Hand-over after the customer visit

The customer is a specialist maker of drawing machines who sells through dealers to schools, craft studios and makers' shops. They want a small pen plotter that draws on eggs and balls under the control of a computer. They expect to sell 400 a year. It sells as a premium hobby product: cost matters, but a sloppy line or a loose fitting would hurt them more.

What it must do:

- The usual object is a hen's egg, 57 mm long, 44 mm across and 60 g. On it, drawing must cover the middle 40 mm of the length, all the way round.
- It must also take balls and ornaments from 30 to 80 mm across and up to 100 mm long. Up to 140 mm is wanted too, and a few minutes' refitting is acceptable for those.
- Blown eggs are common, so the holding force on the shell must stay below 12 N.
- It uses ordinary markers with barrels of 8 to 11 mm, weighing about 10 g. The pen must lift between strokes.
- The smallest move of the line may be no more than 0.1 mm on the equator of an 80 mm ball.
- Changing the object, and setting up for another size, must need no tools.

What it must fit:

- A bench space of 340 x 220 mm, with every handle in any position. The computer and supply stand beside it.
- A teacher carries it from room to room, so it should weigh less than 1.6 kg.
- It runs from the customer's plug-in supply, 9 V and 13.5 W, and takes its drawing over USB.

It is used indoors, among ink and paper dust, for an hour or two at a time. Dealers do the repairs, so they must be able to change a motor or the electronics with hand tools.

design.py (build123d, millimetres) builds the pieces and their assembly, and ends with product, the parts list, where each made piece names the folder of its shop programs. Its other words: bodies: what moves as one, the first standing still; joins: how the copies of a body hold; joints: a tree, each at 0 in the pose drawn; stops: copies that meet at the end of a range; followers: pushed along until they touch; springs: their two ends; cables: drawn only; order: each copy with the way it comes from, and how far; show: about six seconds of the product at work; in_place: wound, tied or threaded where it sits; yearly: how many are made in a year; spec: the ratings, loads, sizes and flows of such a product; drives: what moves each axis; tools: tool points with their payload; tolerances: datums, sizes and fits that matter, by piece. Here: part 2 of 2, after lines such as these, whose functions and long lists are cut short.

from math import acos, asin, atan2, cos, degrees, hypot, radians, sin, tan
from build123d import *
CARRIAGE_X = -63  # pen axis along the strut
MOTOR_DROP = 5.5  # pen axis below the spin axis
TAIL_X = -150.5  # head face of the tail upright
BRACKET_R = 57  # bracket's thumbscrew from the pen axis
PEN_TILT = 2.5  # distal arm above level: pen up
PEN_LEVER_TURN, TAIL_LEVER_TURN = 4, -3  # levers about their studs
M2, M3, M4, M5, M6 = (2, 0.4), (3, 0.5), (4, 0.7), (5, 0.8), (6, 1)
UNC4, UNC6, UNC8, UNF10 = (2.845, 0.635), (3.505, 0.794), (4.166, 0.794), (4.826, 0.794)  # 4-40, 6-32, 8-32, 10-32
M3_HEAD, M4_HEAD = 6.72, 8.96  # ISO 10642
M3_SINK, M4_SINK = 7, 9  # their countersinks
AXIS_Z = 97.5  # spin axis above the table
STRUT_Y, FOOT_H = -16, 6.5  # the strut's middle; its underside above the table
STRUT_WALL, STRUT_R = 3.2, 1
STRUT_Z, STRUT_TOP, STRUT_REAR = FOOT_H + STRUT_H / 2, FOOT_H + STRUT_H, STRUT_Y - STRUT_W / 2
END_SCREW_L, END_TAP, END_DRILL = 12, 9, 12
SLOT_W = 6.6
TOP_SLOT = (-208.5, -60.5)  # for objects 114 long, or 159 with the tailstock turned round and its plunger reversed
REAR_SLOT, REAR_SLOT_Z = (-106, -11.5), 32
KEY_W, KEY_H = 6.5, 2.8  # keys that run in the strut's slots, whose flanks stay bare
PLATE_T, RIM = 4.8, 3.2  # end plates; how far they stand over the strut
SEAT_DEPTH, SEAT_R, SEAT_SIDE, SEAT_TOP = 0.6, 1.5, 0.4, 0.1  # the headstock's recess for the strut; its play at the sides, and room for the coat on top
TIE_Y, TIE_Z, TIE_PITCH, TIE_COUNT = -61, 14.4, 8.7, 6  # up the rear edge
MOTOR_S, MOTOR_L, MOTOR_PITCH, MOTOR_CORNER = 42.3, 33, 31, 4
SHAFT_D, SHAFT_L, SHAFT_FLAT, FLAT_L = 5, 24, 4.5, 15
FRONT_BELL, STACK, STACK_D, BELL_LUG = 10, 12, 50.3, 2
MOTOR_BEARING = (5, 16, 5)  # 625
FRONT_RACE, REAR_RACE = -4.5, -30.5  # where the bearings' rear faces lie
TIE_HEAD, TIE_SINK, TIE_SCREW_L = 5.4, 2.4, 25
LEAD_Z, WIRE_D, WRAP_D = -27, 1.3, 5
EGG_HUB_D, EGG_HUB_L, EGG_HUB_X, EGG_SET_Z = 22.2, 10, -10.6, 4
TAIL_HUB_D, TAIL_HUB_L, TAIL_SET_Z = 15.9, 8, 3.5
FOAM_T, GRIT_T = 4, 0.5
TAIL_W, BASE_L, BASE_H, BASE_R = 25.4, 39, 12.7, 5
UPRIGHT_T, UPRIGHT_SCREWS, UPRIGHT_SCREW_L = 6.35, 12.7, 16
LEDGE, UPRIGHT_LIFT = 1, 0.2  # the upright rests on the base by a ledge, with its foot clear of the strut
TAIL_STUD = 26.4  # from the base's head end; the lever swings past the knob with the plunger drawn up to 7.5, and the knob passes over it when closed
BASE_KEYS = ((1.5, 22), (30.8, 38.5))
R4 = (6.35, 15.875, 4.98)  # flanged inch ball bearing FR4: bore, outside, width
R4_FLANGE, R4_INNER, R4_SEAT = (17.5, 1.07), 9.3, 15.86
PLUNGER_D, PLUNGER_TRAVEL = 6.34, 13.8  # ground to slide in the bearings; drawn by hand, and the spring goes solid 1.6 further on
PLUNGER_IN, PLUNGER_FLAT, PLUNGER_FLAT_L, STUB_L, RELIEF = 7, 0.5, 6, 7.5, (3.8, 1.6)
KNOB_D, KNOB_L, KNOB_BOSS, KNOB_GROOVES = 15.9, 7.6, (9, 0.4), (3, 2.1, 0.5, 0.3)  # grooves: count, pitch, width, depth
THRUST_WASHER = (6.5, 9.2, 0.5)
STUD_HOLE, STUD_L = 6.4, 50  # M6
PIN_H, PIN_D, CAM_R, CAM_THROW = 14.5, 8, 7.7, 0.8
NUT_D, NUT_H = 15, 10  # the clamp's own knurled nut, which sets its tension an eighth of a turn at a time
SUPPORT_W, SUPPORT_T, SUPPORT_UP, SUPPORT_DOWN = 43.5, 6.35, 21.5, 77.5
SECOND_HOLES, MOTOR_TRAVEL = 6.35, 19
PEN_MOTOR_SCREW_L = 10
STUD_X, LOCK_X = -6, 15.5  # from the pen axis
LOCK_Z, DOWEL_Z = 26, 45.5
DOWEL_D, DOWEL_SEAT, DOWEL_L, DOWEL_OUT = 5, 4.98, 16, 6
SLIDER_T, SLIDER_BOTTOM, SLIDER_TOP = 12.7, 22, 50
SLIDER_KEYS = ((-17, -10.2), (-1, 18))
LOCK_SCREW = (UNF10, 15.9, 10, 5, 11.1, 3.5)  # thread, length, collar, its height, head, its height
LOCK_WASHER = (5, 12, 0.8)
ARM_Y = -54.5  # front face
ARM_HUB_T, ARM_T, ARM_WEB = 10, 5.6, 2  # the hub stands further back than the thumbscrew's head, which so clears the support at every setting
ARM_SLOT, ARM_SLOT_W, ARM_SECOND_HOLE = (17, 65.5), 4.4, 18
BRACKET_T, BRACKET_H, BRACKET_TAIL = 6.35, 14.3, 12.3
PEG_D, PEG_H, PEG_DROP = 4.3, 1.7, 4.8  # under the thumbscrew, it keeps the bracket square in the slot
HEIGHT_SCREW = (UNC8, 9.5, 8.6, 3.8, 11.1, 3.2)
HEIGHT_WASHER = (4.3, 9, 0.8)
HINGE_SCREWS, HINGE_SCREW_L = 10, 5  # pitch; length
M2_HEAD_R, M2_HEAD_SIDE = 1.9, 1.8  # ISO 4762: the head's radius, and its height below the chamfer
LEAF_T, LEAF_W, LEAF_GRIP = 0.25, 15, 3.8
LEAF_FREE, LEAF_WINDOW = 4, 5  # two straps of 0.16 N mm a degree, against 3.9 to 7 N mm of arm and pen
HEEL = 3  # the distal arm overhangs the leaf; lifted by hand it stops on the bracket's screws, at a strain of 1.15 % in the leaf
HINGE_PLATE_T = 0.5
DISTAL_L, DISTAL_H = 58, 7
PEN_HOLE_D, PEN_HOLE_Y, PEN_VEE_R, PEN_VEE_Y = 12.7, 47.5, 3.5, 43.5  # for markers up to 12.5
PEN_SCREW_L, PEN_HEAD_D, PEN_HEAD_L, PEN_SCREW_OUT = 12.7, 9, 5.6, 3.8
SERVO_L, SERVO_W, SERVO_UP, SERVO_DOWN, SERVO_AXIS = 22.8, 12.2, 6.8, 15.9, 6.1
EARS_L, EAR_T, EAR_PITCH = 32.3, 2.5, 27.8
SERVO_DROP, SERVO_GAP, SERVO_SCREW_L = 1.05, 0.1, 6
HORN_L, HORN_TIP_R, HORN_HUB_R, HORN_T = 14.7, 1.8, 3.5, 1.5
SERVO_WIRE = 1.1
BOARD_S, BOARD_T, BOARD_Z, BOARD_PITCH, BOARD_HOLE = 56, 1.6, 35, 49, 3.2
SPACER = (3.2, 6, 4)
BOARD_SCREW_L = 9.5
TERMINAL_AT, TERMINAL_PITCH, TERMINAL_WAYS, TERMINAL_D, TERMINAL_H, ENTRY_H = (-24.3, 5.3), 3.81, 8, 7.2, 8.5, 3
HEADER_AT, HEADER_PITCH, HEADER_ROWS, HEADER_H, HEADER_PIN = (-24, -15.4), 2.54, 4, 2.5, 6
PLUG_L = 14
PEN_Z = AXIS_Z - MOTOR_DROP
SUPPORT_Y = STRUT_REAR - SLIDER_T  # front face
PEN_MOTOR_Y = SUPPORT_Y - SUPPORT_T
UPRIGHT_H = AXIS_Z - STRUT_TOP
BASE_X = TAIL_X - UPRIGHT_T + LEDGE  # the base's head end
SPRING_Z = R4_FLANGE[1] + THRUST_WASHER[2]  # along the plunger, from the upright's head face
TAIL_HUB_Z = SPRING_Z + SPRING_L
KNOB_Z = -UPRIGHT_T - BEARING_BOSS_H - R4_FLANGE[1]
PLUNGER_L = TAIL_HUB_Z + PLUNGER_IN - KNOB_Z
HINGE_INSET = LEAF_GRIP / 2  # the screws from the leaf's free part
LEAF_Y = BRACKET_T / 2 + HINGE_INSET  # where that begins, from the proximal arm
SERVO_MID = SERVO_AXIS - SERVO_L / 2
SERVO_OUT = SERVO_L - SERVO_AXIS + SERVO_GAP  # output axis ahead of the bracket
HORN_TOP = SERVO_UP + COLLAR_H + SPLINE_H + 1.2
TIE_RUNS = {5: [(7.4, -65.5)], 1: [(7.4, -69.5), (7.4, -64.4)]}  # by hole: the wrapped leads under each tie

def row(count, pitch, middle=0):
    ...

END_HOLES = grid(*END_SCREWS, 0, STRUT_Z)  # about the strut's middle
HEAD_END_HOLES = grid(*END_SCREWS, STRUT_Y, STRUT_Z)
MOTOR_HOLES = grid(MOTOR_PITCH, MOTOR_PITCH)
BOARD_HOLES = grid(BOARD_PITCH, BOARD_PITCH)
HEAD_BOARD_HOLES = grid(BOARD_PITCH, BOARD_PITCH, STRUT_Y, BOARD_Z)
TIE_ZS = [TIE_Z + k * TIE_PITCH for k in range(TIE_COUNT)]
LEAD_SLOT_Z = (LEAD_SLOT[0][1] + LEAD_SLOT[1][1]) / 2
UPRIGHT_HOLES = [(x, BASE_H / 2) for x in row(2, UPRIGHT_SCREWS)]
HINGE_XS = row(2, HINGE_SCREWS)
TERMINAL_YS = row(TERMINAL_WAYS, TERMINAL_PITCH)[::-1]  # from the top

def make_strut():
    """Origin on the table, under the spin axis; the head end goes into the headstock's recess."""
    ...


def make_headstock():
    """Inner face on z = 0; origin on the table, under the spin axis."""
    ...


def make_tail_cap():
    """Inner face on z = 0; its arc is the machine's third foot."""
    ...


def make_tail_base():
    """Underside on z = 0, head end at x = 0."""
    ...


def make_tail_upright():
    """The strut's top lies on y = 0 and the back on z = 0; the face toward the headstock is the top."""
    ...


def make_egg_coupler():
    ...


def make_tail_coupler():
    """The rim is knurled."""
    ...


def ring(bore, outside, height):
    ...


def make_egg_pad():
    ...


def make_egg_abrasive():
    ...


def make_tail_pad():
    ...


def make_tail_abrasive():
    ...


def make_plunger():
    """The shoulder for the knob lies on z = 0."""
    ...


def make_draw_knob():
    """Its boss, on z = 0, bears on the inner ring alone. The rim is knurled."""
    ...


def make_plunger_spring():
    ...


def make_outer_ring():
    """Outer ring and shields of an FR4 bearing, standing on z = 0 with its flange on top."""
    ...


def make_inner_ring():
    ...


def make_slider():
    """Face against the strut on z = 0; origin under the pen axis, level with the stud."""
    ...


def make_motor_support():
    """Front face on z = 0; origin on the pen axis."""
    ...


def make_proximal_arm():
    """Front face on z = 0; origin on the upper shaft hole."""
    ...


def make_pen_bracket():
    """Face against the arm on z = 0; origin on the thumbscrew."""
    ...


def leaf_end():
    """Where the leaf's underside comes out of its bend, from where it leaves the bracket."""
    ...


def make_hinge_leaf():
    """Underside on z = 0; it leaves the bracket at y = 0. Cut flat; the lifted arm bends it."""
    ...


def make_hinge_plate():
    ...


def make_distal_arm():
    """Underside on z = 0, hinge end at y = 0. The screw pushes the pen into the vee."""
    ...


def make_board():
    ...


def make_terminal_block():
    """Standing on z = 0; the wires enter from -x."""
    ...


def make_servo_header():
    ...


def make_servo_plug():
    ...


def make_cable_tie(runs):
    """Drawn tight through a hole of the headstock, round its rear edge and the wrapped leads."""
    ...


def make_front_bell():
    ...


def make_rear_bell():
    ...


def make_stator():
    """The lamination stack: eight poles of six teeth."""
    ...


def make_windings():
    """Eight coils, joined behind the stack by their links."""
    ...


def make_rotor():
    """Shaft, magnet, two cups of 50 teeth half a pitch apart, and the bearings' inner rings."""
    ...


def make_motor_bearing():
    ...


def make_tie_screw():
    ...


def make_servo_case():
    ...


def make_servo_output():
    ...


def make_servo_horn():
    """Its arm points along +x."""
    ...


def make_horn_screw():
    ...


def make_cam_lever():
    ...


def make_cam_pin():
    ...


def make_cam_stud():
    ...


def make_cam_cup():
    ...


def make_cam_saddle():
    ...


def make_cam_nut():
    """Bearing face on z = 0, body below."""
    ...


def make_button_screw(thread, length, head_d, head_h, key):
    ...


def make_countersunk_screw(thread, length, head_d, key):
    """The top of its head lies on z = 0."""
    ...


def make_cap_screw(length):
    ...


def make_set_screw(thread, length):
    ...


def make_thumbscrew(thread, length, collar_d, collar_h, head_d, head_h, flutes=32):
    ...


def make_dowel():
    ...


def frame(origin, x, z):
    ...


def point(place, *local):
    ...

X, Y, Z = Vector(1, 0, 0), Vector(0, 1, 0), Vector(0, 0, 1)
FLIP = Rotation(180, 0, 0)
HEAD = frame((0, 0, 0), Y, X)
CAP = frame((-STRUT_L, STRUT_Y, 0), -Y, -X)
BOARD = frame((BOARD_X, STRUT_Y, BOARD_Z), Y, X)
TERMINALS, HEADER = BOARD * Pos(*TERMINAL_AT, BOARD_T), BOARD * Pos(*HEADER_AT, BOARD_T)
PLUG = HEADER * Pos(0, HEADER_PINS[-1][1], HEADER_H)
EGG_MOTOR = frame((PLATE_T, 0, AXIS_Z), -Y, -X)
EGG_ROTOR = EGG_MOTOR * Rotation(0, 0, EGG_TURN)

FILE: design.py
EGG_HUB = EGG_ROTOR * Pos(0, 0, PLATE_T - EGG_HUB_X)
BASE = Pos(BASE_X, 0, STRUT_TOP)
UPRIGHT = frame((TAIL_X - UPRIGHT_T, 0, STRUT_TOP), Y, X)
SPINDLE = frame((TAIL_X, 0, AXIS_Z), -Y, X)
TAIL_HUB = SPINDLE * Pos(0, 0, TAIL_HUB_Z)
BEARINGS = (SPINDLE * Pos(0, 0, R4_FLANGE[1] - R4[2]), SPINDLE * Pos(0, 0, KNOB_Z + R4[2]) * FLIP)
TAIL_CLAMP = BASE * Pos(-TAIL_STUD, 0, BASE_H) * Rotation(0, 0, TAIL_LEVER_TURN - 90)
SLIDER = frame((CARRIAGE_X, STRUT_REAR, REAR_SLOT_Z), X, -Y)
SUPPORT = frame((CARRIAGE_X, SUPPORT_Y, PEN_Z), X, -Y)
PEN_CLAMP = SLIDER * Pos(STUD_X, 0, SLIDER_T + SUPPORT_T) * Rotation(0, 0, 180 + PEN_LEVER_TURN)
LOCK = SLIDER * Pos(LOCK_X, LOCK_Z - REAR_SLOT_Z, SLIDER_T + SUPPORT_T)
PEN_MOTOR = frame((CARRIAGE_X, PEN_MOTOR_Y, PEN_Z), -Z, Y)
ARM = frame((CARRIAGE_X, ARM_Y, PEN_Z), X, -Y)
BRACKET = ARM * Pos(0, BRACKET_R)
LEAF = Pos(CARRIAGE_X, ARM_Y + LEAF_Y, PEN_Z + BRACKET_R + BRACKET_H / 2)
DISTAL = LEAF * leaf_end() * Pos(0, -HEEL, LEAF_T)
UPPER_PLATE = LEAF * Pos(0, -HINGE_INSET, LEAF_T)
LOWER_PLATE = LEAF * leaf_end() * Pos(0, HINGE_INSET, 0) * FLIP
PEN_SCREW = DISTAL * Pos(0, DISTAL_L + PEN_SCREW_OUT, DISTAL_H / 2) * Rotation(-90, 0, 0)
SERVO = frame((CARRIAGE_X - BRACKET_TAIL - EAR_T, ARM_Y + BRACKET_T + SERVO_OUT, PEN_Z + BRACKET_R - SERVO_DROP), Y, X)
HORN_GAP = -(DISTAL.inverse() * SERVO).position.Z  # from the output's axis to the distal arm's underside
HORN_TURN = PEN_TILT + degrees(asin((HORN_GAP - HORN_TIP_R) / HORN_L))
HORN = SERVO * Rotation(0, 0, HORN_TURN)
MOTORS, CLAMPS = (EGG_MOTOR, PEN_MOTOR), (TAIL_CLAMP, PEN_CLAMP)
GRIPS = (BASE_H + STRUT_WALL, SUPPORT_T + SLIDER_T + STRUT_WALL)

if __name__ == "__main__":
    front_bell, rear_bell, stator, windings, rotor = make_front_bell(), make_rear_bell(), make_stator(), make_windings(), make_rotor()
    motor_bearing, wave_washer, tie_screw = make_motor_bearing(), ring(12, MOTOR_BEARING[1] - 0.2, 0.5), make_tie_screw()
    lever, pin, stud, cup, saddle, nut = make_cam_lever(), make_cam_pin(), make_cam_stud(), make_cam_cup(), make_cam_saddle(), make_cam_nut()
    end_screw, upright_screw = make_countersunk_screw(M4, END_SCREW_L, M4_HEAD, 2.5), make_countersunk_screw(M4, UPRIGHT_SCREW_L, M4_HEAD, 2.5)
    egg_motor_screw, pen_motor_screw = make_button_screw(M3, 8, 5.7, 1.65, 2), make_countersunk_screw(M3, PEN_MOTOR_SCREW_L, M3_HEAD, 2)
    outer_ring, inner_ring = make_outer_ring(), make_inner_ring()
    board_screw, spacer = make_button_screw(UNC4, BOARD_SCREW_L, 5.4, 1.5, 1.6), ring(*SPACER)
    hinge_plate, hinge_screw, set_screw = make_hinge_plate(), make_cap_screw(HINGE_SCREW_L), make_set_screw(M4, 6)
    assembly = Compound(children=[
        Location() * make_strut(),  # Strut-1
        HEAD * make_headstock(),  # Headstock-1
        CAP * make_tail_cap(),  # Tail cap-1
        *[HEAD * Pos(x, y, PLATE_T) * end_screw for x, y in HEAD_END_HOLES],  # End screw
        *[CAP * Pos(x, y, PLATE_T) * end_screw for x, y in END_HOLES],  # End screw
        BOARD * make_board(),  # Driver board-1
        *[HEAD * Pos(x, y, PLATE_T) * spacer for x, y in HEAD_BOARD_HOLES],  # Board spacer
        *[BOARD * Pos(x, y, BOARD_T) * board_screw for x, y in BOARD_HOLES],  # Board screw
        TERMINALS * make_terminal_block(),  # Terminal block-1
        HEADER * make_servo_header(),  # Servo header-1
        PLUG * make_servo_plug(),  # Servo plug-1
        Pos(0, 0, TIE_ZS[5]) * make_cable_tie(TIE_RUNS[5]),  # Upper cable tie-1
        Pos(0, 0, TIE_ZS[1]) * make_cable_tie(TIE_RUNS[1]),  # Lower cable tie-1
        *[motor * front_bell for motor in MOTORS],  # Stepper front bell
        *[motor * stator for motor in MOTORS],  # Stepper stator
        *[motor * windings for motor in MOTORS],  # Stepper windings
        *[motor * rear_bell for motor in MOTORS],  # Stepper rear bell
        *[motor * rotor for motor in (EGG_ROTOR, PEN_MOTOR)],  # Stepper rotor
        *[motor * Pos(0, 0, z) * motor_bearing for motor in MOTORS for z in (FRONT_RACE, REAR_RACE)],  # Stepper bearing
        *[motor * Pos(0, 0, REAR_RACE - 0.5) * wave_washer for motor in MOTORS],  # Stepper wave washer
        *[motor * Pos(x, y, TIE_SINK - MOTOR_L) * FLIP * tie_screw for motor in MOTORS for x, y in MOTOR_HOLES],  # Stepper tie screw
        *[EGG_MOTOR * Pos(x, y, PLATE_T) * egg_motor_screw for x, y in MOTOR_HOLES],  # Egg motor screw
        *[PEN_MOTOR * Pos(x, y, SUPPORT_T - (M3_SINK - M3_HEAD) / 2) * pen_motor_screw for x, y in MOTOR_HOLES],  # Pen motor screw
        EGG_HUB * make_egg_coupler(),  # Egg coupler-1
        EGG_HUB * Pos(0, 0, EGG_HUB_L) * make_egg_pad(),  # Egg pad-1
        EGG_HUB * Pos(0, 0, EGG_HUB_L + FOAM_T) * make_egg_abrasive(),  # Egg abrasive-1
        EGG_HUB * Pos(0, SHAFT_FLAT - SHAFT_D / 2 + 6, EGG_SET_Z) * Rotation(-90, 0, 0) * set_screw,  # Shaft set screw-1
        BASE * make_tail_base(),  # Tail base-1
        UPRIGHT * make_tail_upright(),  # Tail upright-1
        *[UPRIGHT * Pos(x, y, UPRIGHT_T) * upright_screw for x, y in UPRIGHT_HOLES],  # Upright screw
        *[bearing * outer_ring for bearing in BEARINGS],  # Flanged bearing outer ring
        *[bearing * inner_ring for bearing in BEARINGS],  # Flanged bearing inner ring
        SPINDLE * Pos(0, 0, R4_FLANGE[1]) * ring(*THRUST_WASHER),  # Thrust washer-1
        SPINDLE * Pos(0, 0, SPRING_Z) * make_plunger_spring(),  # Plunger spring-1
        SPINDLE * Pos(0, 0, KNOB_Z) * make_plunger(),  # Plunger-1
        SPINDLE * Pos(0, 0, KNOB_Z) * FLIP * make_draw_knob(),  # Draw knob-1
        TAIL_HUB * make_tail_coupler(),  # Tail coupler-1
        TAIL_HUB * Pos(0, 0, TAIL_HUB_L) * make_tail_pad(),  # Tail pad-1
        TAIL_HUB * Pos(0, 0, TAIL_HUB_L + FOAM_T) * make_tail_abrasive(),  # Tail abrasive-1
        TAIL_HUB * Pos(0, PLUNGER_D / 2 - PLUNGER_FLAT + 5, TAIL_SET_Z) * Rotation(-90, 0, 0) * make_set_screw(M3, 5),  # Plunger set screw-1
        *[clamp * lever for clamp in CLAMPS],  # Cam lever
        *[clamp * pin for clamp in CLAMPS],  # Cam pin
        *[clamp * stud for clamp in CLAMPS],  # Cam stud
        *[clamp * saddle for clamp in CLAMPS],  # Cam saddle
        *[clamp * cup for clamp in CLAMPS],  # Cam cup washer
        *[clamp * Pos(0, 0, -grip) * nut for clamp, grip in zip(CLAMPS, GRIPS)],  # Clamp nut
        SLIDER * make_slider(),  # Slider-1
        SLIDER * Pos(LOCK_X, DOWEL_Z - REAR_SLOT_Z, SLIDER_T + DOWEL_OUT - DOWEL_L) * make_dowel(),  # Guide dowel-1
        LOCK * ring(*LOCK_WASHER),  # Lock washer-1
        LOCK * Pos(0, 0, LOCK_WASHER[2]) * make_thumbscrew(*LOCK_SCREW),  # Vertical lock thumbscrew-1
        SUPPORT * make_motor_support(),  # Motor support-1
        ARM * make_proximal_arm(),  # Proximal arm-1
        ARM * Pos(SHAFT_D / 2 - SHAFT_FLAT - 6, 0, ARM_HUB_T / 2) * Rotation(0, -90, 0) * set_screw,  # Shaft set screw-2
        BRACKET * make_pen_bracket(),  # Pen bracket-1
        BRACKET * Pos(0, 0, ARM_WEB) * ring(*HEIGHT_WASHER),  # Pen height washer-1
        BRACKET * Pos(0, 0, ARM_WEB + HEIGHT_WASHER[2]) * make_thumbscrew(*HEIGHT_SCREW),  # Pen height thumbscrew-1
        SERVO * make_servo_case(),  # Servo case-1
        HORN * make_servo_output(),  # Servo output-1
        HORN * make_servo_horn(),  # Servo horn-1
        HORN * Pos(0, 0, HORN_TOP) * make_horn_screw(),  # Horn screw-1
        SERVO * Pos(SERVO_MID - EAR_PITCH / 2, 0, 0) * FLIP * make_cap_screw(SERVO_SCREW_L),  # Servo screw-1
        LEAF * make_hinge_leaf(),  # Hinge leaf-1
        *[plate * hinge_plate for plate in (UPPER_PLATE, LOWER_PLATE)],  # Hinge plate
        *[plate * Pos(x, 0, HINGE_PLATE_T) * hinge_screw for plate in (UPPER_PLATE, LOWER_PLATE) for x in HINGE_XS],  # Hinge screw
        DISTAL * make_distal_arm(),  # Distal arm-1
        PEN_SCREW * make_thumbscrew(UNC6, PEN_SCREW_L, 0, 0, PEN_HEAD_D, PEN_HEAD_L, 12),  # Pen thumbscrew-1
    ])


# ================================================================ product
def made(folder, finish, material="aluminium 6061-T6", **more):
    return {"folder": folder, "material": material, "finish": finish, **more}


def bought(name, material, finish, grams, **more):
    return {"bought": name, "material": material, "finish": finish, "grams": grams, **more}


def thread(size, male, start, end):
    return {"male": male, "d": size[0], "pitch": size[1], "from": list(start), "to": list(end)}


def shank(size, length):
    return [thread(size, True, (0, 0, 0), (0, 0, -length))]


def copies(name, *numbers):
    return [f"{name}-{n}" for n in numbers]


def ones(*names):
    return [f"{name}-1" for name in names]


def stepper_case(n):
    """What stands still in stepper n."""
    return [*[f"Stepper {part}-{n}" for part in ("front bell", "stator", "windings", "rear bell", "wave washer")],
            *copies("Stepper bearing", 2 * n - 1, 2 * n), *copies("Stepper tie screw", *range(4 * n - 3, 4 * n + 1))]


def clamp_stud(n):
    return [f"Cam {part}-{n}" for part in ("pin", "stud", "saddle", "cup washer")]


def put(names, way, travel):
    return {"put": names if isinstance(names, list) else [names], "from": list(way), "travel": travel}


def along(place, *local):
    """A direction of a piece, in the product."""
    return [round(v, 4) for v in (place * Location(local)).position - place.position]


def slide(name, on, moves, at, axis, ends, holds_by, **more):
    return {"name": name, "type": "slide", "on": on, "moves": moves, "at": at, "axis": list(axis), "range": [round(v, 2) for v in ends], "holds_by": holds_by, **more}


def hinge(name, on, moves, at, axis, **more):
    return {"name": name, "type": "hinge", "on": on, "moves": moves, "at": at, "axis": list(axis), **more}


def stops(joint, ends, *pairs):
    return [{"joint": joint, "at": round(at, 2), "between": pair} for at, pair in zip(ends, pairs) if pair]


def flanks(x, ys, zs):
    """The two sides of a key or of its slot, held close enough to keep their play."""
    return [{"at": [x, y, z], "place": 0.02} for y in ys for z in zs]


def cable(d, finish, *stations):
    """stations: (body, point), or (body, point, direction) where the way is set by a hole or a terminal."""
    spots = [Vector(s[1]) for s in stations]
    ways = [Vector(s[2]) if len(s) > 2 else (spots[k + 1] - spots[k]).normalized() + (spots[k] - spots[k - 1]).normalized() for k, s in enumerate(stations)]
    return {"d": d, "finish": finish, "through": [[s[0], [round(v, 2) for v in p], [round(v, 3) for v in w.normalized()]] for s, p, w in zip(stations, spots, ways)]}


def motor_leads(body, motor, wrap, fan, first):
    """Four wires from a stepper's rear bell, through their spiral wrap, to four terminals."""
    leads = [cable(WRAP_D, "black plastic", *wrap)]
    for k, (colour, x) in enumerate(zip(("#d0202c", "#e8c832", "#14805a", "#a8a8ac"), row(4, WIRE_D))):
        beside = Vector(*[(0.7, 0.7, 0), (0.7, -0.7, 0), (-0.7, 0.7, 0), (-0.7, -0.7, 0)][k])
        entry = TERMINALS * Pos(-TERMINAL_D / 2, TERMINAL_YS[first + k], ENTRY_H)
        leads.append(cable(WIRE_D, f"{colour} plastic", (body, point(motor, x, 2.5 - MOTOR_S / 2, LEAD_Z), along(motor, 0, -1, 0)),
                           *[(s[0], Vector(s[1]) + beside, *s[2:]) for s in wrap], ("frame", fan[k]), ("frame", point(entry, 2.5, 0, 0), Y)))
    return leads


def servo_lead():
    """Brown, red and orange, side by side: in a free loop from the servo, over the slider, through the headstock's slot, to the plug."""
    wires = []
    for colour, k in (("#5a3020", -1), ("#d8322a", 0), ("#f08c28", 1)):
        wide, flat, up = (way * k * SERVO_WIRE for way in (X, Y, Z))
        wires.append(cable(SERVO_WIRE, f"{colour} plastic",
                           ("bracket", point(SERVO, SERVO_AXIS - 1.4, k * SERVO_WIRE, 4 - SERVO_DOWN), Y), ("bracket", Vector(point(SERVO, SERVO_AXIS + 8, 0, -5)) + up, (1, 0.1, -0.3)),
                           ("bracket", Vector(CARRIAGE_X - 9, -19, 135) + wide), ("proximal arm", Vector(CARRIAGE_X - 6, -29, 122) + wide),
                           ("proximal arm", Vector(CARRIAGE_X - 9, -45, 108) + wide), ("pen motor", Vector(CARRIAGE_X - 17, -50, 72) + flat),
                           ("carriage", Vector(CARRIAGE_X - 8, -59, 54) + flat), ("carriage", Vector(CARRIAGE_X + 16, -63, 52.5) + up),
                           ("frame", Vector(-28, -62, 47) + up), ("frame", Vector(-4, TIE_Y, LEAD_SLOT_Z + 1) + up, X), ("frame", Vector(PLATE_T, TIE_Y, LEAD_SLOT_Z) + up, (1, 0, -0.4)),
                           ("frame", Vector(9, -59.5, 38) + flat),
                           ("frame", Vector(12, -55, 30) + flat), ("frame", Vector(21, -48, 23) + flat), ("frame", Vector(point(PLUG, 0, 6.5, PLUG_L + 3.5)) + flat, X),
                           ("frame", point(PLUG, k * HEADER_PITCH, 0, PLUG_L), -X)))
    return wires


PEN_WRAP = [("pen motor", point(PEN_MOTOR, 0, -MOTOR_S / 2 - 4, LEAD_Z), X), ("pen motor", (CARRIAGE_X + 51, -97, 95.5)), ("frame", (5, -89, 95.5)), ("frame", (14, -77, 84)),
            ("frame", (10, -68, 68)), ("frame", (*TIE_RUNS[5][0], TIE_ZS[5]), -Z), ("frame", (9.6, -68.5, 48), -Z), ("frame", (*TIE_RUNS[1][0], TIE_ZS[1]), -Z), ("frame", (7.6, -72, 10), -Z), ("frame", (7.6, -66.5, 2.6), Y), ("frame", (7.6, -61, 10), Z),
            ("frame", (*TIE_RUNS[1][1], TIE_ZS[1]), Z), ("frame", (7.8, -63.8, 30), (0.1, 0.3, 1))]
EGG_WRAP = [("frame", point(EGG_MOTOR, 0, -MOTOR_S / 2 - 4, LEAD_Z + 4), (-1, -0.2, -0.4)), ("frame", (14, -10, 69)), ("frame", (8, -28, 67), -Y), ("frame", (8.5, -43, 70)), ("frame", (10, -53, 68.5), (0.1, -1, -0.6))]
PEN_FAN = [(12.5, -58, 41), (13, -58, 37), (11.5, -57, 34), (11, -56, 31)]
EGG_FAN = [(11, -61, 61), (13, -54, 57), (11.5, -53, 55), (13.5, -55.5, 53)]
STEPPER = "NEMA 17 stepper motor, 42 x 33, 1.8 deg, D shaft 5, 0.26 N m, 1.3 A"
SERVO_UNIT = "SG90 class micro servo 9 g with potentiometer, 4.8 V, 0.15 N m"
CAM_CLAMP = "bicycle quick-release cam clamp M6 x 50"
BLACK, CLEAR, BLUE = "#211d1c anodised aluminium", "#c9cbcd anodised aluminium", "#00a9dc anodised aluminium"
PAD_FACE = FOAM_T + GRIT_T
TAIL_ENDS = (TOP_SLOT[0] + BASE_KEYS[1][1] - BASE_X, EGG_HUB_X - EGG_HUB_L - 2 * PAD_FACE - TAIL_HUB_L - TAIL_HUB_Z - TAIL_X)
CARRIAGE_ENDS = (REAR_SLOT[0] - SLIDER_KEYS[0][0] - CARRIAGE_X, REAR_SLOT[1] - SLIDER_KEYS[1][1] - CARRIAGE_X)
HEIGHT_ENDS = (MOTOR_DROP - MOTOR_TRAVEL, MOTOR_DROP)
BRACKET_ENDS = (ARM_SLOT[0] + PEG_DROP + PEG_D / 2 - BRACKET_R, ARM_SLOT[1] - UNC8[0] / 2 - BRACKET_R)
AIM_ENDS = (SUPPORT_Y - ARM_Y + ARM_HUB_T, PEN_MOTOR_Y + SHAFT_L - ARM_Y + ARM_HUB_T)  # from the support to the shaft's end; set where the pen points at the spin axis
SWING = 56  # about 1,000 microsteps in all
STOP_Y, STOP_Z = LEAF_FREE / 2 + HINGE_INSET - M2_HEAD_R, LEAF_T / 2 + HINGE_PLATE_T + M2_HEAD_SIDE  # the rim of the bracket's screws, behind and above the leaf's middle
LIFT_ENDS = (-9, round(degrees(atan2(STOP_Y, STOP_Z) - asin((HEEL - LEAF_FREE / 2) / hypot(STOP_Y, STOP_Z))) - PEN_TILT, 2))  # from the lowered horn to those screws

product = {
    "name": "Egg drawing pen plotter",
    "yearly": 400,
    "pieces": {
        "Strut": made("strut", "#eef0f4 paint", "aluminium 6063-T6"),
        "Headstock": made("headstock", BLACK),
        "Tail cap": made("tail_cap", BLACK),
        "Tail base": made("tail_base", BLACK),
        "Tail upright": made("tail_upright", BLACK),
        "Slider": made("slider", BLACK),
        "Motor support": made("motor_support", BLACK),
        "Proximal arm": made("proximal_arm", CLEAR),
        "Pen bracket": made("pen_bracket", CLEAR),
        "Distal arm": made("distal_arm", CLEAR),
        "Egg coupler": made("egg_coupler", CLEAR),
        "Tail coupler": made("tail_coupler", CLEAR),
        "Draw knob": made("draw_knob", CLEAR, threads=[thread(M5, False, (0, 0, 0), (0, 0, KNOB_BOSS[1] + KNOB_L))]),
        "Plunger": made("plunger", "stainless steel", "stainless steel 303", threads=[thread(M5, True, (0, 0, -RELIEF[1]), (0, 0, -STUB_L))]),
        "Plunger spring": made("plunger_spring", "steel", "spring steel"),
        "Egg pad": made("egg_pad", "#c4a968 foam", "foam"),
        "Tail pad": made("tail_pad", "#c4a968 foam", "foam"),
        "Egg abrasive": made("egg_abrasive", "#d2bc8a card", "card"),
        "Tail abrasive": made("tail_abrasive", "#d2bc8a card", "card"),
        "Hinge leaf": made("hinge_leaf", "white plastic", "acetal (POM)", flexible=True),
        "Hinge plate": made("hinge_plate", "stainless steel", "stainless steel 304"),
        "Driver board": made("driver_board", "white plastic", "FR4"),
        "Stepper front bell": bought(STEPPER, "die-cast aluminium", "aluminium", 32, threads=[thread(M3, False, (x, y, 0), (x, y, -FRONT_BELL)) for x, y in MOTOR_HOLES]),
        "Stepper stator": bought(STEPPER, "laminated steel", "#33302e paint", 78),
        "Stepper windings": bought(STEPPER, "copper", "copper", 30),
        "Stepper rear bell": bought(STEPPER, "die-cast aluminium", "aluminium", 33),
        "Stepper rotor": bought(STEPPER, "steel", "ground steel", 40),
        "Stepper bearing": bought(STEPPER, "bearing steel", "steel", 4),
        "Stepper wave washer": bought(STEPPER, "spring steel", "blackened steel", 0.2),
        "Stepper tie screw": bought(STEPPER, "steel", "zinc steel", 1.5, threads=shank(M3, TIE_SCREW_L)),
        "Servo case": bought(SERVO_UNIT, "PC", "#1c2fa0 plastic", 8),
        "Servo output": bought(SERVO_UNIT, "POM", "white plastic", 0.4),
        "Servo horn": bought(SERVO_UNIT, "POM", "white plastic", 0.4),
        "Horn screw": bought(SERVO_UNIT, "steel", "zinc steel", 0.2),
        "Cam lever": bought(CAM_CLAMP, "aluminium", BLUE, 8.5),
        "Cam pin": bought(CAM_CLAMP, "steel", "chrome", 6),
        "Cam stud": bought(CAM_CLAMP, "steel", "chrome", 12, threads=[thread(M6, True, (0, 0, -10), (0, 0, PIN_H - STUD_L))]),
        "Cam saddle": bought(CAM_CLAMP, "PA6", "black plastic", 0.5),
        "Cam cup washer": bought(CAM_CLAMP, "steel", "chrome", 5),
        "Clamp nut": bought("quick-release adjusting nut M6, knurled", "aluminium", BLUE, 3, threads=[thread(M6, False, (0, 0, 0), (0, 0, -NUT_H))]),
        "Flanged bearing outer ring": bought("flanged ball bearing FR4-ZZ, 6.35 x 15.875 x 4.98", "bearing steel", "steel", 3.8),
        "Flanged bearing inner ring": bought("flanged ball bearing FR4-ZZ, 6.35 x 15.875 x 4.98", "bearing steel", "steel", 1.3),
        "Thrust washer": bought("nylon washer 6.5 x 9.2 x 0.5", "nylon", "white plastic", 0.02),
        "Lock washer": bought("nylon washer no. 10, 5 x 12 x 0.8", "nylon", "#b9b6b4 plastic", 0.1),
        "Pen height washer": bought("plastic washer M4, 4.3 x 9 x 0.8, nylon", "nylon", "white plastic", 0.05),
        "Vertical lock thumbscrew": bought("brass knurled thumb screw 10-32 x 5/8", "brass", "brass", 8, threads=shank(*LOCK_SCREW[:2])),
        "Pen height thumbscrew": bought("brass knurled thumb screw 8-32 x 3/8", "brass", "brass", 5.2, threads=shank(*HEIGHT_SCREW[:2])),
        "Pen thumbscrew": bought("nylon thumb screw 6-32 x 1/2", "nylon", "black plastic", 0.5, threads=shank(UNC6, PEN_SCREW_L)),
        "Board screw": bought("button head socket screw 4-40 x 3/8", "steel", "blackened steel", 0.6, threads=shank(UNC4, BOARD_SCREW_L)),
        "Board spacer": bought("round spacer M3 x 4, bore 3.2, outside 6, nylon", "nylon", "white plastic", 0.07),
        "Terminal block": bought("terminal block, 8 poles, pcb 3.81 mm, 1 mm2, 10 A", "PA66", "#4fb26c plastic", 5),
        "Servo header": bought("pin header 4x3, 2.54 mm pitch, straight, 3 A", "PBT", "black plastic", 0.8),
        "Servo plug": bought("servo lead plug, JR type, 3 poles, 2.54 mm, 3 A", "PBT", "black plastic", 0.4),
        "Upper cable tie": bought("cable tie 2.5 x 100, nylon, 80 N", "PA66", "black plastic", 0.2, flexible=True),
        "Lower cable tie": bought("cable tie 2.5 x 100, nylon, 80 N", "PA66", "black plastic", 0.2, flexible=True),
        "End screw": {"bought": f"ISO10642 M4x{END_SCREW_L}", "finish": "stainless steel"},
        "Upright screw": {"bought": f"ISO10642 M4x{UPRIGHT_SCREW_L}", "finish": "stainless steel"},
        "Egg motor screw": {"bought": "ISO7380 M3x8", "finish": "blackened steel"},
        "Pen motor screw": {"bought": f"ISO10642 M3x{PEN_MOTOR_SCREW_L}", "finish": "blackened steel"},
        "Hinge screw": {"bought": f"ISO4762 M2x{HINGE_SCREW_L}", "finish": "stainless steel"},
        "Servo screw": {"bought": f"ISO4762 M2x{SERVO_SCREW_L}", "finish": "stainless steel"},
        "Shaft set screw": {"bought": "ISO4026 M4x6", "finish": "blackened steel"},
        "Plunger set screw": {"bought": "ISO4026 M3x5", "finish": "blackened steel"},
        "Guide dowel": {"bought": f"ISO2338 {DOWEL_D}x{DOWEL_L}", "finish": "steel"},
    },
    "bodies": {
        "frame": ["Strut-1"],
        "egg spindle": ones("Stepper rotor", "Egg coupler", "Egg pad", "Egg abrasive", "Shaft set screw"),
        "tailstock": [*ones("Tail base", "Tail upright", "Clamp nut"), *copies("Flanged bearing outer ring", 1, 2), *copies("Upright screw", 1, 2), *clamp_stud(1)],
        "tail lever": ["Cam lever-1"],
        "tail spindle": [*copies("Flanged bearing inner ring", 1, 2), *ones("Thrust washer", "Plunger spring")],
        "plunger": ones("Plunger", "Draw knob", "Tail coupler", "Tail pad", "Tail abrasive", "Plunger set screw"),
        "carriage": [*ones("Slider", "Guide dowel", "Lock washer", "Vertical lock thumbscrew"), "Clamp nut-2", *clamp_stud(2)],
        "carriage lever": ["Cam lever-2"],
        "pen motor": ["Motor support-1", *stepper_case(2), *copies("Pen motor screw", 1, 2, 3, 4)],
        "pen shaft": ["Stepper rotor-2"],
        "proximal arm": ["Proximal arm-1", "Shaft set screw-2"],
        "bracket": [*ones("Pen bracket", "Pen height washer", "Pen height thumbscrew", "Servo case", "Servo screw", "Hinge leaf", "Hinge plate"), *copies("Hinge screw", 1, 2)],
        "horn": ones("Servo output", "Servo horn", "Horn screw"),
        "distal arm": ["Distal arm-1", "Pen thumbscrew-1", "Hinge plate-2", *copies("Hinge screw", 3, 4)],
    },
    "joins": [
        ["Egg pad-1", "Egg coupler-1", "glue"], ["Egg abrasive-1", "Egg pad-1", "glue"],
        ["Tail pad-1", "Tail coupler-1", "glue"], ["Tail abrasive-1", "Tail pad-1", "glue"],
        ["Flanged bearing outer ring-1", "Tail upright-1", "press"], ["Flanged bearing outer ring-2", "Tail upright-1", "press"],
        ["Guide dowel-1", "Slider-1", "press"],
        ["Cam stud-1", "Tail base-1", "clamp"],  # only while its lever is closed; open, the stud turns in its hole
        ["Terminal block-1", "Driver board-1", "solder"], ["Servo header-1", "Driver board-1", "solder"],
        ["Servo plug-1", "Servo header-1", "press"],  # its sprung contacts grip the pins, and it pulls off by hand
        ["Upper cable tie-1", "Headstock-1", "tie"], ["Lower cable tie-1", "Headstock-1", "tie"],
    ],

    # The tailstock is set and clamped first; then the knob is drawn and the object put in. The pen's screw is tightened with the distal arm held.
    # For objects over 114 long the plunger is taken out, the tailstock turned round and clamped, and the plunger put in from the other side, over the closed lever.
    "joints": [
        hinge("egg spin", "frame", "egg spindle", point(EGG_MOTOR, 0, 0, 0), X),
        slide("tailstock travel", "frame", "tailstock", point(BASE, -TAIL_STUD, 0, 0), X, TAIL_ENDS, ["Tail base-1", "Strut-1"], after={"tail clamp": 90}),
        hinge("tail clamp", "tailstock", "tail lever", point(TAIL_CLAMP, 0, 0, PIN_H), along(TAIL_CLAMP, 0, -1, 0), range=[0, 90], holds_by=["Cam lever-1", "Cam saddle-1"]),
        hinge("tail spin", "tailstock", "tail spindle", point(SPINDLE, 0, 0, 0), X),  # it idles: the object turns the plunger, and the plunger the inner rings
        slide("plunger draw", "tail spindle", "plunger", point(SPINDLE, 0, 0, 0), X, (-PLUNGER_TRAVEL, 0), "hand"),
        slide("carriage travel", "frame", "carriage", point(SLIDER, 0, 0, 0), X, CARRIAGE_ENDS, ["Slider-1", "Strut-1"], after={"carriage clamp": 90}),
        hinge("carriage clamp", "carriage", "carriage lever", point(PEN_CLAMP, 0, 0, PIN_H), along(PEN_CLAMP, 0, -1, 0), range=[0, 90], holds_by=["Cam lever-2", "Cam saddle-2"]),
        slide("motor height", "carriage", "pen motor", point(LOCK, 0, 0, -SUPPORT_T), Z, HEIGHT_ENDS, ["Lock washer-1", "Motor support-1"], after={"carriage clamp": 90}),  # thumbscrew and cam lever both clamp it
        hinge("pen swing", "pen motor", "pen shaft", point(PEN_MOTOR, 0, 0, 0), Y, range=[-SWING, SWING]),
        slide("pen aim", "pen shaft", "proximal arm", point(ARM, 0, 0, 0), Y, AIM_ENDS, ["Shaft set screw-2", "Stepper rotor-2"], comes_out=True),
        slide("pen height", "proximal arm", "bracket", point(BRACKET, 0, 0, 0), Z, BRACKET_ENDS, ["Pen height washer-1", "Proximal arm-1"]),
        hinge("servo horn", "bracket", "horn", point(SERVO, 0, 0, HORN_TOP), X, range=[-20, 10]),  # the controller's limits for pen down and pen up
        hinge("pen lift", "bracket", "distal arm", point(LEAF, 0, LEAF_FREE / 2, LEAF_T / 2), X, range=list(LIFT_ENDS), flexes="Hinge leaf-1"),  # the arm rests on the horn, or with its pen on the object
    ],
    "stops": [
        *stops("tailstock travel", TAIL_ENDS, ["Tail base-1", "Strut-1"], ["Tail abrasive-1", "Egg abrasive-1"]),
        *stops("plunger draw", (0,), ["Draw knob-1", "Flanged bearing inner ring-2"]),
        *stops("carriage travel", CARRIAGE_ENDS, *2 * [["Slider-1", "Strut-1"]]),
        *stops("motor height", HEIGHT_ENDS, ["Motor support-1", "Guide dowel-1"], ["Motor support-1", "Cam stud-2"]),
        *stops("pen aim", AIM_ENDS, ["Proximal arm-1", "Motor support-1"]),
        *stops("pen height", BRACKET_ENDS, ["Pen bracket-1", "Proximal arm-1"], ["Pen height thumbscrew-1", "Proximal arm-1"]),
        *stops("pen lift", LIFT_ENDS, None, ["Distal arm-1", "Hinge screw-1"]),
    ],
    "followers": [{"joint": "pen lift", "between": ["Distal arm-1", "Servo horn-1"], "toward": -1}],
    "springs": [{"copy": "Plunger spring-1", "from": ["tail spindle", point(SPINDLE, 0, 0, SPRING_Z)], "to": ["plunger", point(TAIL_HUB, 0, 0, 0)]}],
    "drives": [
        {"joint": "egg spin", "by": ["Stepper stator-1", "Stepper rotor-1"], "rated": 0.07, "peak": 0.14, "speed": 112},
        {"joint": "pen swing", "by": ["Stepper stator-2", "Stepper rotor-2"], "rated": 0.07, "peak": 0.14, "speed": 112},
        {"joint": "servo horn", "by": ["Servo case-1", "Servo output-1"], "rated": 0.05, "peak": 0.15, "speed": 500},
    ],
    "tools": [{"on": "Distal arm-1", "at": point(DISTAL, 0, PEN_HOLE_Y - 2, DISTAL_H / 2), "payload_kg": 0.01},
              {"on": "Egg abrasive-1", "at": point(EGG_HUB, 0, 0, EGG_HUB_L + PAD_FACE), "payload_kg": 0.06}],
    # Rails: 9 V, 1.5 A from the plug-in supply at the barrel jack J1 feeds both drivers and both regulators; 5 V, 0.5 A (U5) feeds the servo; 3.3 V, 0.1 A (U4) the logic.
    # Egg motor: driver U3, upper four terminals. Pen motor: driver U2, lower four terminals. Each takes 0.7 A rms (1 A peak) a phase through four wires in spiral wrap.
    # Servo with its potentiometer: pin RB1, lowest header, flat lead. Pause (SW1) and reset (SW2, which disables both drivers) sit on the board. Moves come in by USB (J2).
    "cables": [*motor_leads("frame", EGG_MOTOR, EGG_WRAP, EGG_FAN, 0), *motor_leads("pen motor", PEN_MOTOR, PEN_WRAP, PEN_FAN, 4), *servo_lead()],
    "order": [
        {"put": ["Strut-1"]},
        {"group": "tailstock", "steps": [
            {"put": ["Tail upright-1"]},
            put(["Flanged bearing outer ring-1", "Flanged bearing inner ring-1"], X, 10),
            put(["Flanged bearing outer ring-2", "Flanged bearing inner ring-2"], -X, 10),
            put("Tail base-1", -X, 10),
            put(copies("Upright screw", 1, 2), X, 20),
            {"group": "plunger", "steps": [
                {"put": ["Plunger-1"]}, put("Tail coupler-1", X, 12), put("Plunger set screw-1", -Z, 10), put("Tail pad-1", X, 5), put("Tail abrasive-1", X, 5),
                put("Plunger spring-1", -X, 45), put("Thrust washer-1", -X, 25)]},
            put("@plunger", X, 22),
            put("Draw knob-1", -X, 10)]},
        put("@tailstock", Z, 10),
        put([*clamp_stud(1), "Cam lever-1"], Z, 40),
        put("Clamp nut-1", -Z, 45),
        {"group": "carriage", "steps": [
            {"put": ["Slider-1"]},
            put("Guide dowel-1", -Y, 15),
            {"group": "pen motor", "steps": [
                {"put": ["Motor support-1"]}, put([*stepper_case(2), "Stepper rotor-2"], -Y, 30), put(copies("Pen motor screw", 1, 2, 3, 4), Y, 12)]},
            put("@pen motor", -Y, 10),
            put("Lock washer-1", -Y, 5),
            put("Vertical lock thumbscrew-1", -Y, 20)]},
        put("@carriage", -Y, 10),
        put([*clamp_stud(2), "Cam lever-2"], -Y, 40),
        {"put": ["Clamp nut-2"], "path": [[0, 16, 0], [0, 0, -40]]},  # held through the window, while the stud is turned by its lever
        put("Tail cap-1", -X, 10),
        put(copies("End screw", 5, 6, 7, 8), -X, 15),
        put("Headstock-1", X, 10),
        put(copies("End screw", 1, 2, 3, 4), X, 15),
        {"group": "board", "steps": [{"put": ["Driver board-1"]}, put("Terminal block-1", X, 5), put("Servo header-1", X, 5)]},
        put(copies("Board spacer", 1, 2, 3, 4), X, 5),
        put("@board", X, 10),
        put(copies("Board screw", 1, 2, 3, 4), X, 15),
        put([*stepper_case(1), "Stepper rotor-1"], X, 30),
        put(copies("Egg motor screw", 1, 2, 3, 4), -X, 10),
        {"group": "egg coupler", "steps": [{"put": ["Egg coupler-1"]}, put("Egg pad-1", -X, 5), put("Egg abrasive-1", -X, 5)]},
        put("@egg coupler", -X, 12),
        put("Shaft set screw-1", along(EGG_HUB, 0, 1, 0), 12),
        {"group": "pen arm", "steps": [
            {"put": ["Pen bracket-1"]},
            {"group": "distal arm", "steps": [
                {"put": ["Distal arm-1"]}, put("Hinge leaf-1", along(DISTAL, 0, 0, -1), 5), put("Hinge plate-2", along(DISTAL, 0, 0, -1), 5),
                put(copies("Hinge screw", 3, 4), along(DISTAL, 0, 0, -1), 8), put("Pen thumbscrew-1", along(DISTAL, 0, 1, 0), 12)]},
            put(ones("Servo case", "Servo output", "Servo horn", "Horn screw"), -X, 30),
            put("Servo screw-1", -X, 25),
            put("@distal arm", Z, 10),
            put("Hinge plate-1", Z, 10),
            put(copies("Hinge screw", 1, 2), Z, 10),
            put("Proximal arm-1", -Y, 10),
            put("Pen height washer-1", -Y, 10),
            put("Pen height thumbscrew-1", -Y, 15)]},
        put("@pen arm", Y, 15),
        put("Shaft set screw-2", -X, 10),
        put("Servo plug-1", X, 10),
        {"put": ones("Upper cable tie", "Lower cable tie"), "in_place": "tied"},
    ],
    "show": [
        {"move": {"pen swing": -40, "egg spin": 40, "tail spin": 40}, "seconds": 0.8},
        {"move": {"servo horn": -16}, "seconds": 0.3},
        {"move": {"pen swing": 40, "egg spin": 200, "tail spin": 200}, "seconds": 1.6, "steady": True},
        {"move": {"pen swing": -30, "egg spin": 330, "tail spin": 330}, "seconds": 1.3, "steady": True},
        {"move": {"servo horn": 0}, "seconds": 0.3},
        {"move": {"pen swing": 0, "egg spin": 360, "tail spin": 360}, "seconds": 0.7},
    ],
    "tolerances": {
        "Strut": {"general": "ISO 2768-mK", "features": [*flanks(sum(TOP_SLOT) / 2, row(2, SLOT_W), [STRUT_TOP - STRUT_WALL / 2]),
                                                         *flanks(sum(REAR_SLOT) / 2, [STRUT_REAR + STRUT_WALL / 2], row(2, SLOT_W, REAR_SLOT_Z))]},
        "Tail base": {"general": "ISO 2768-mK", "features": flanks(-sum(BASE_KEYS[0]) / 2, row(2, KEY_W), [-KEY_H / 2])},
        "Slider": {"general": "ISO 2768-mK", "features": flanks(sum(SLIDER_KEYS[1]) / 2, row(2, KEY_W), [-KEY_H / 2])},
        "Headstock": {"general": "ISO 2768-mK", "features": [{"at": [0, AXIS_Z, PLATE_T / 2], "size": "H8", "position": 0.1},
                                                             {"at": [STRUT_Y, STRUT_TOP + SEAT_TOP, SEAT_DEPTH / 2], "place": 0.05}]},
        "Tail upright": {"general": "ISO 2768-mK", "features": [{"at": [0, UPRIGHT_H, UPRIGHT_T / 2], "size": "JS6", "position": 0.1, "ra": 1.6},
                                                                {"at": [0, BASE_H, LEDGE / 2], "place": 0.05}]},
        "Proximal arm": {"general": "ISO 2768-mK", "features": [{"at": [0, y, ARM_HUB_T / 2], "size": "H7"} for y in (0, -ARM_SECOND_HOLE)]},
        "Plunger": {"features": [{"at": [PLUNGER_D / 2, 0, PLUNGER_L / 2], "size": "h5", "ra": 0.4}]},
    },
    "spec": {"grams": 1450, "volts": 9, "watts": 13.5},
}
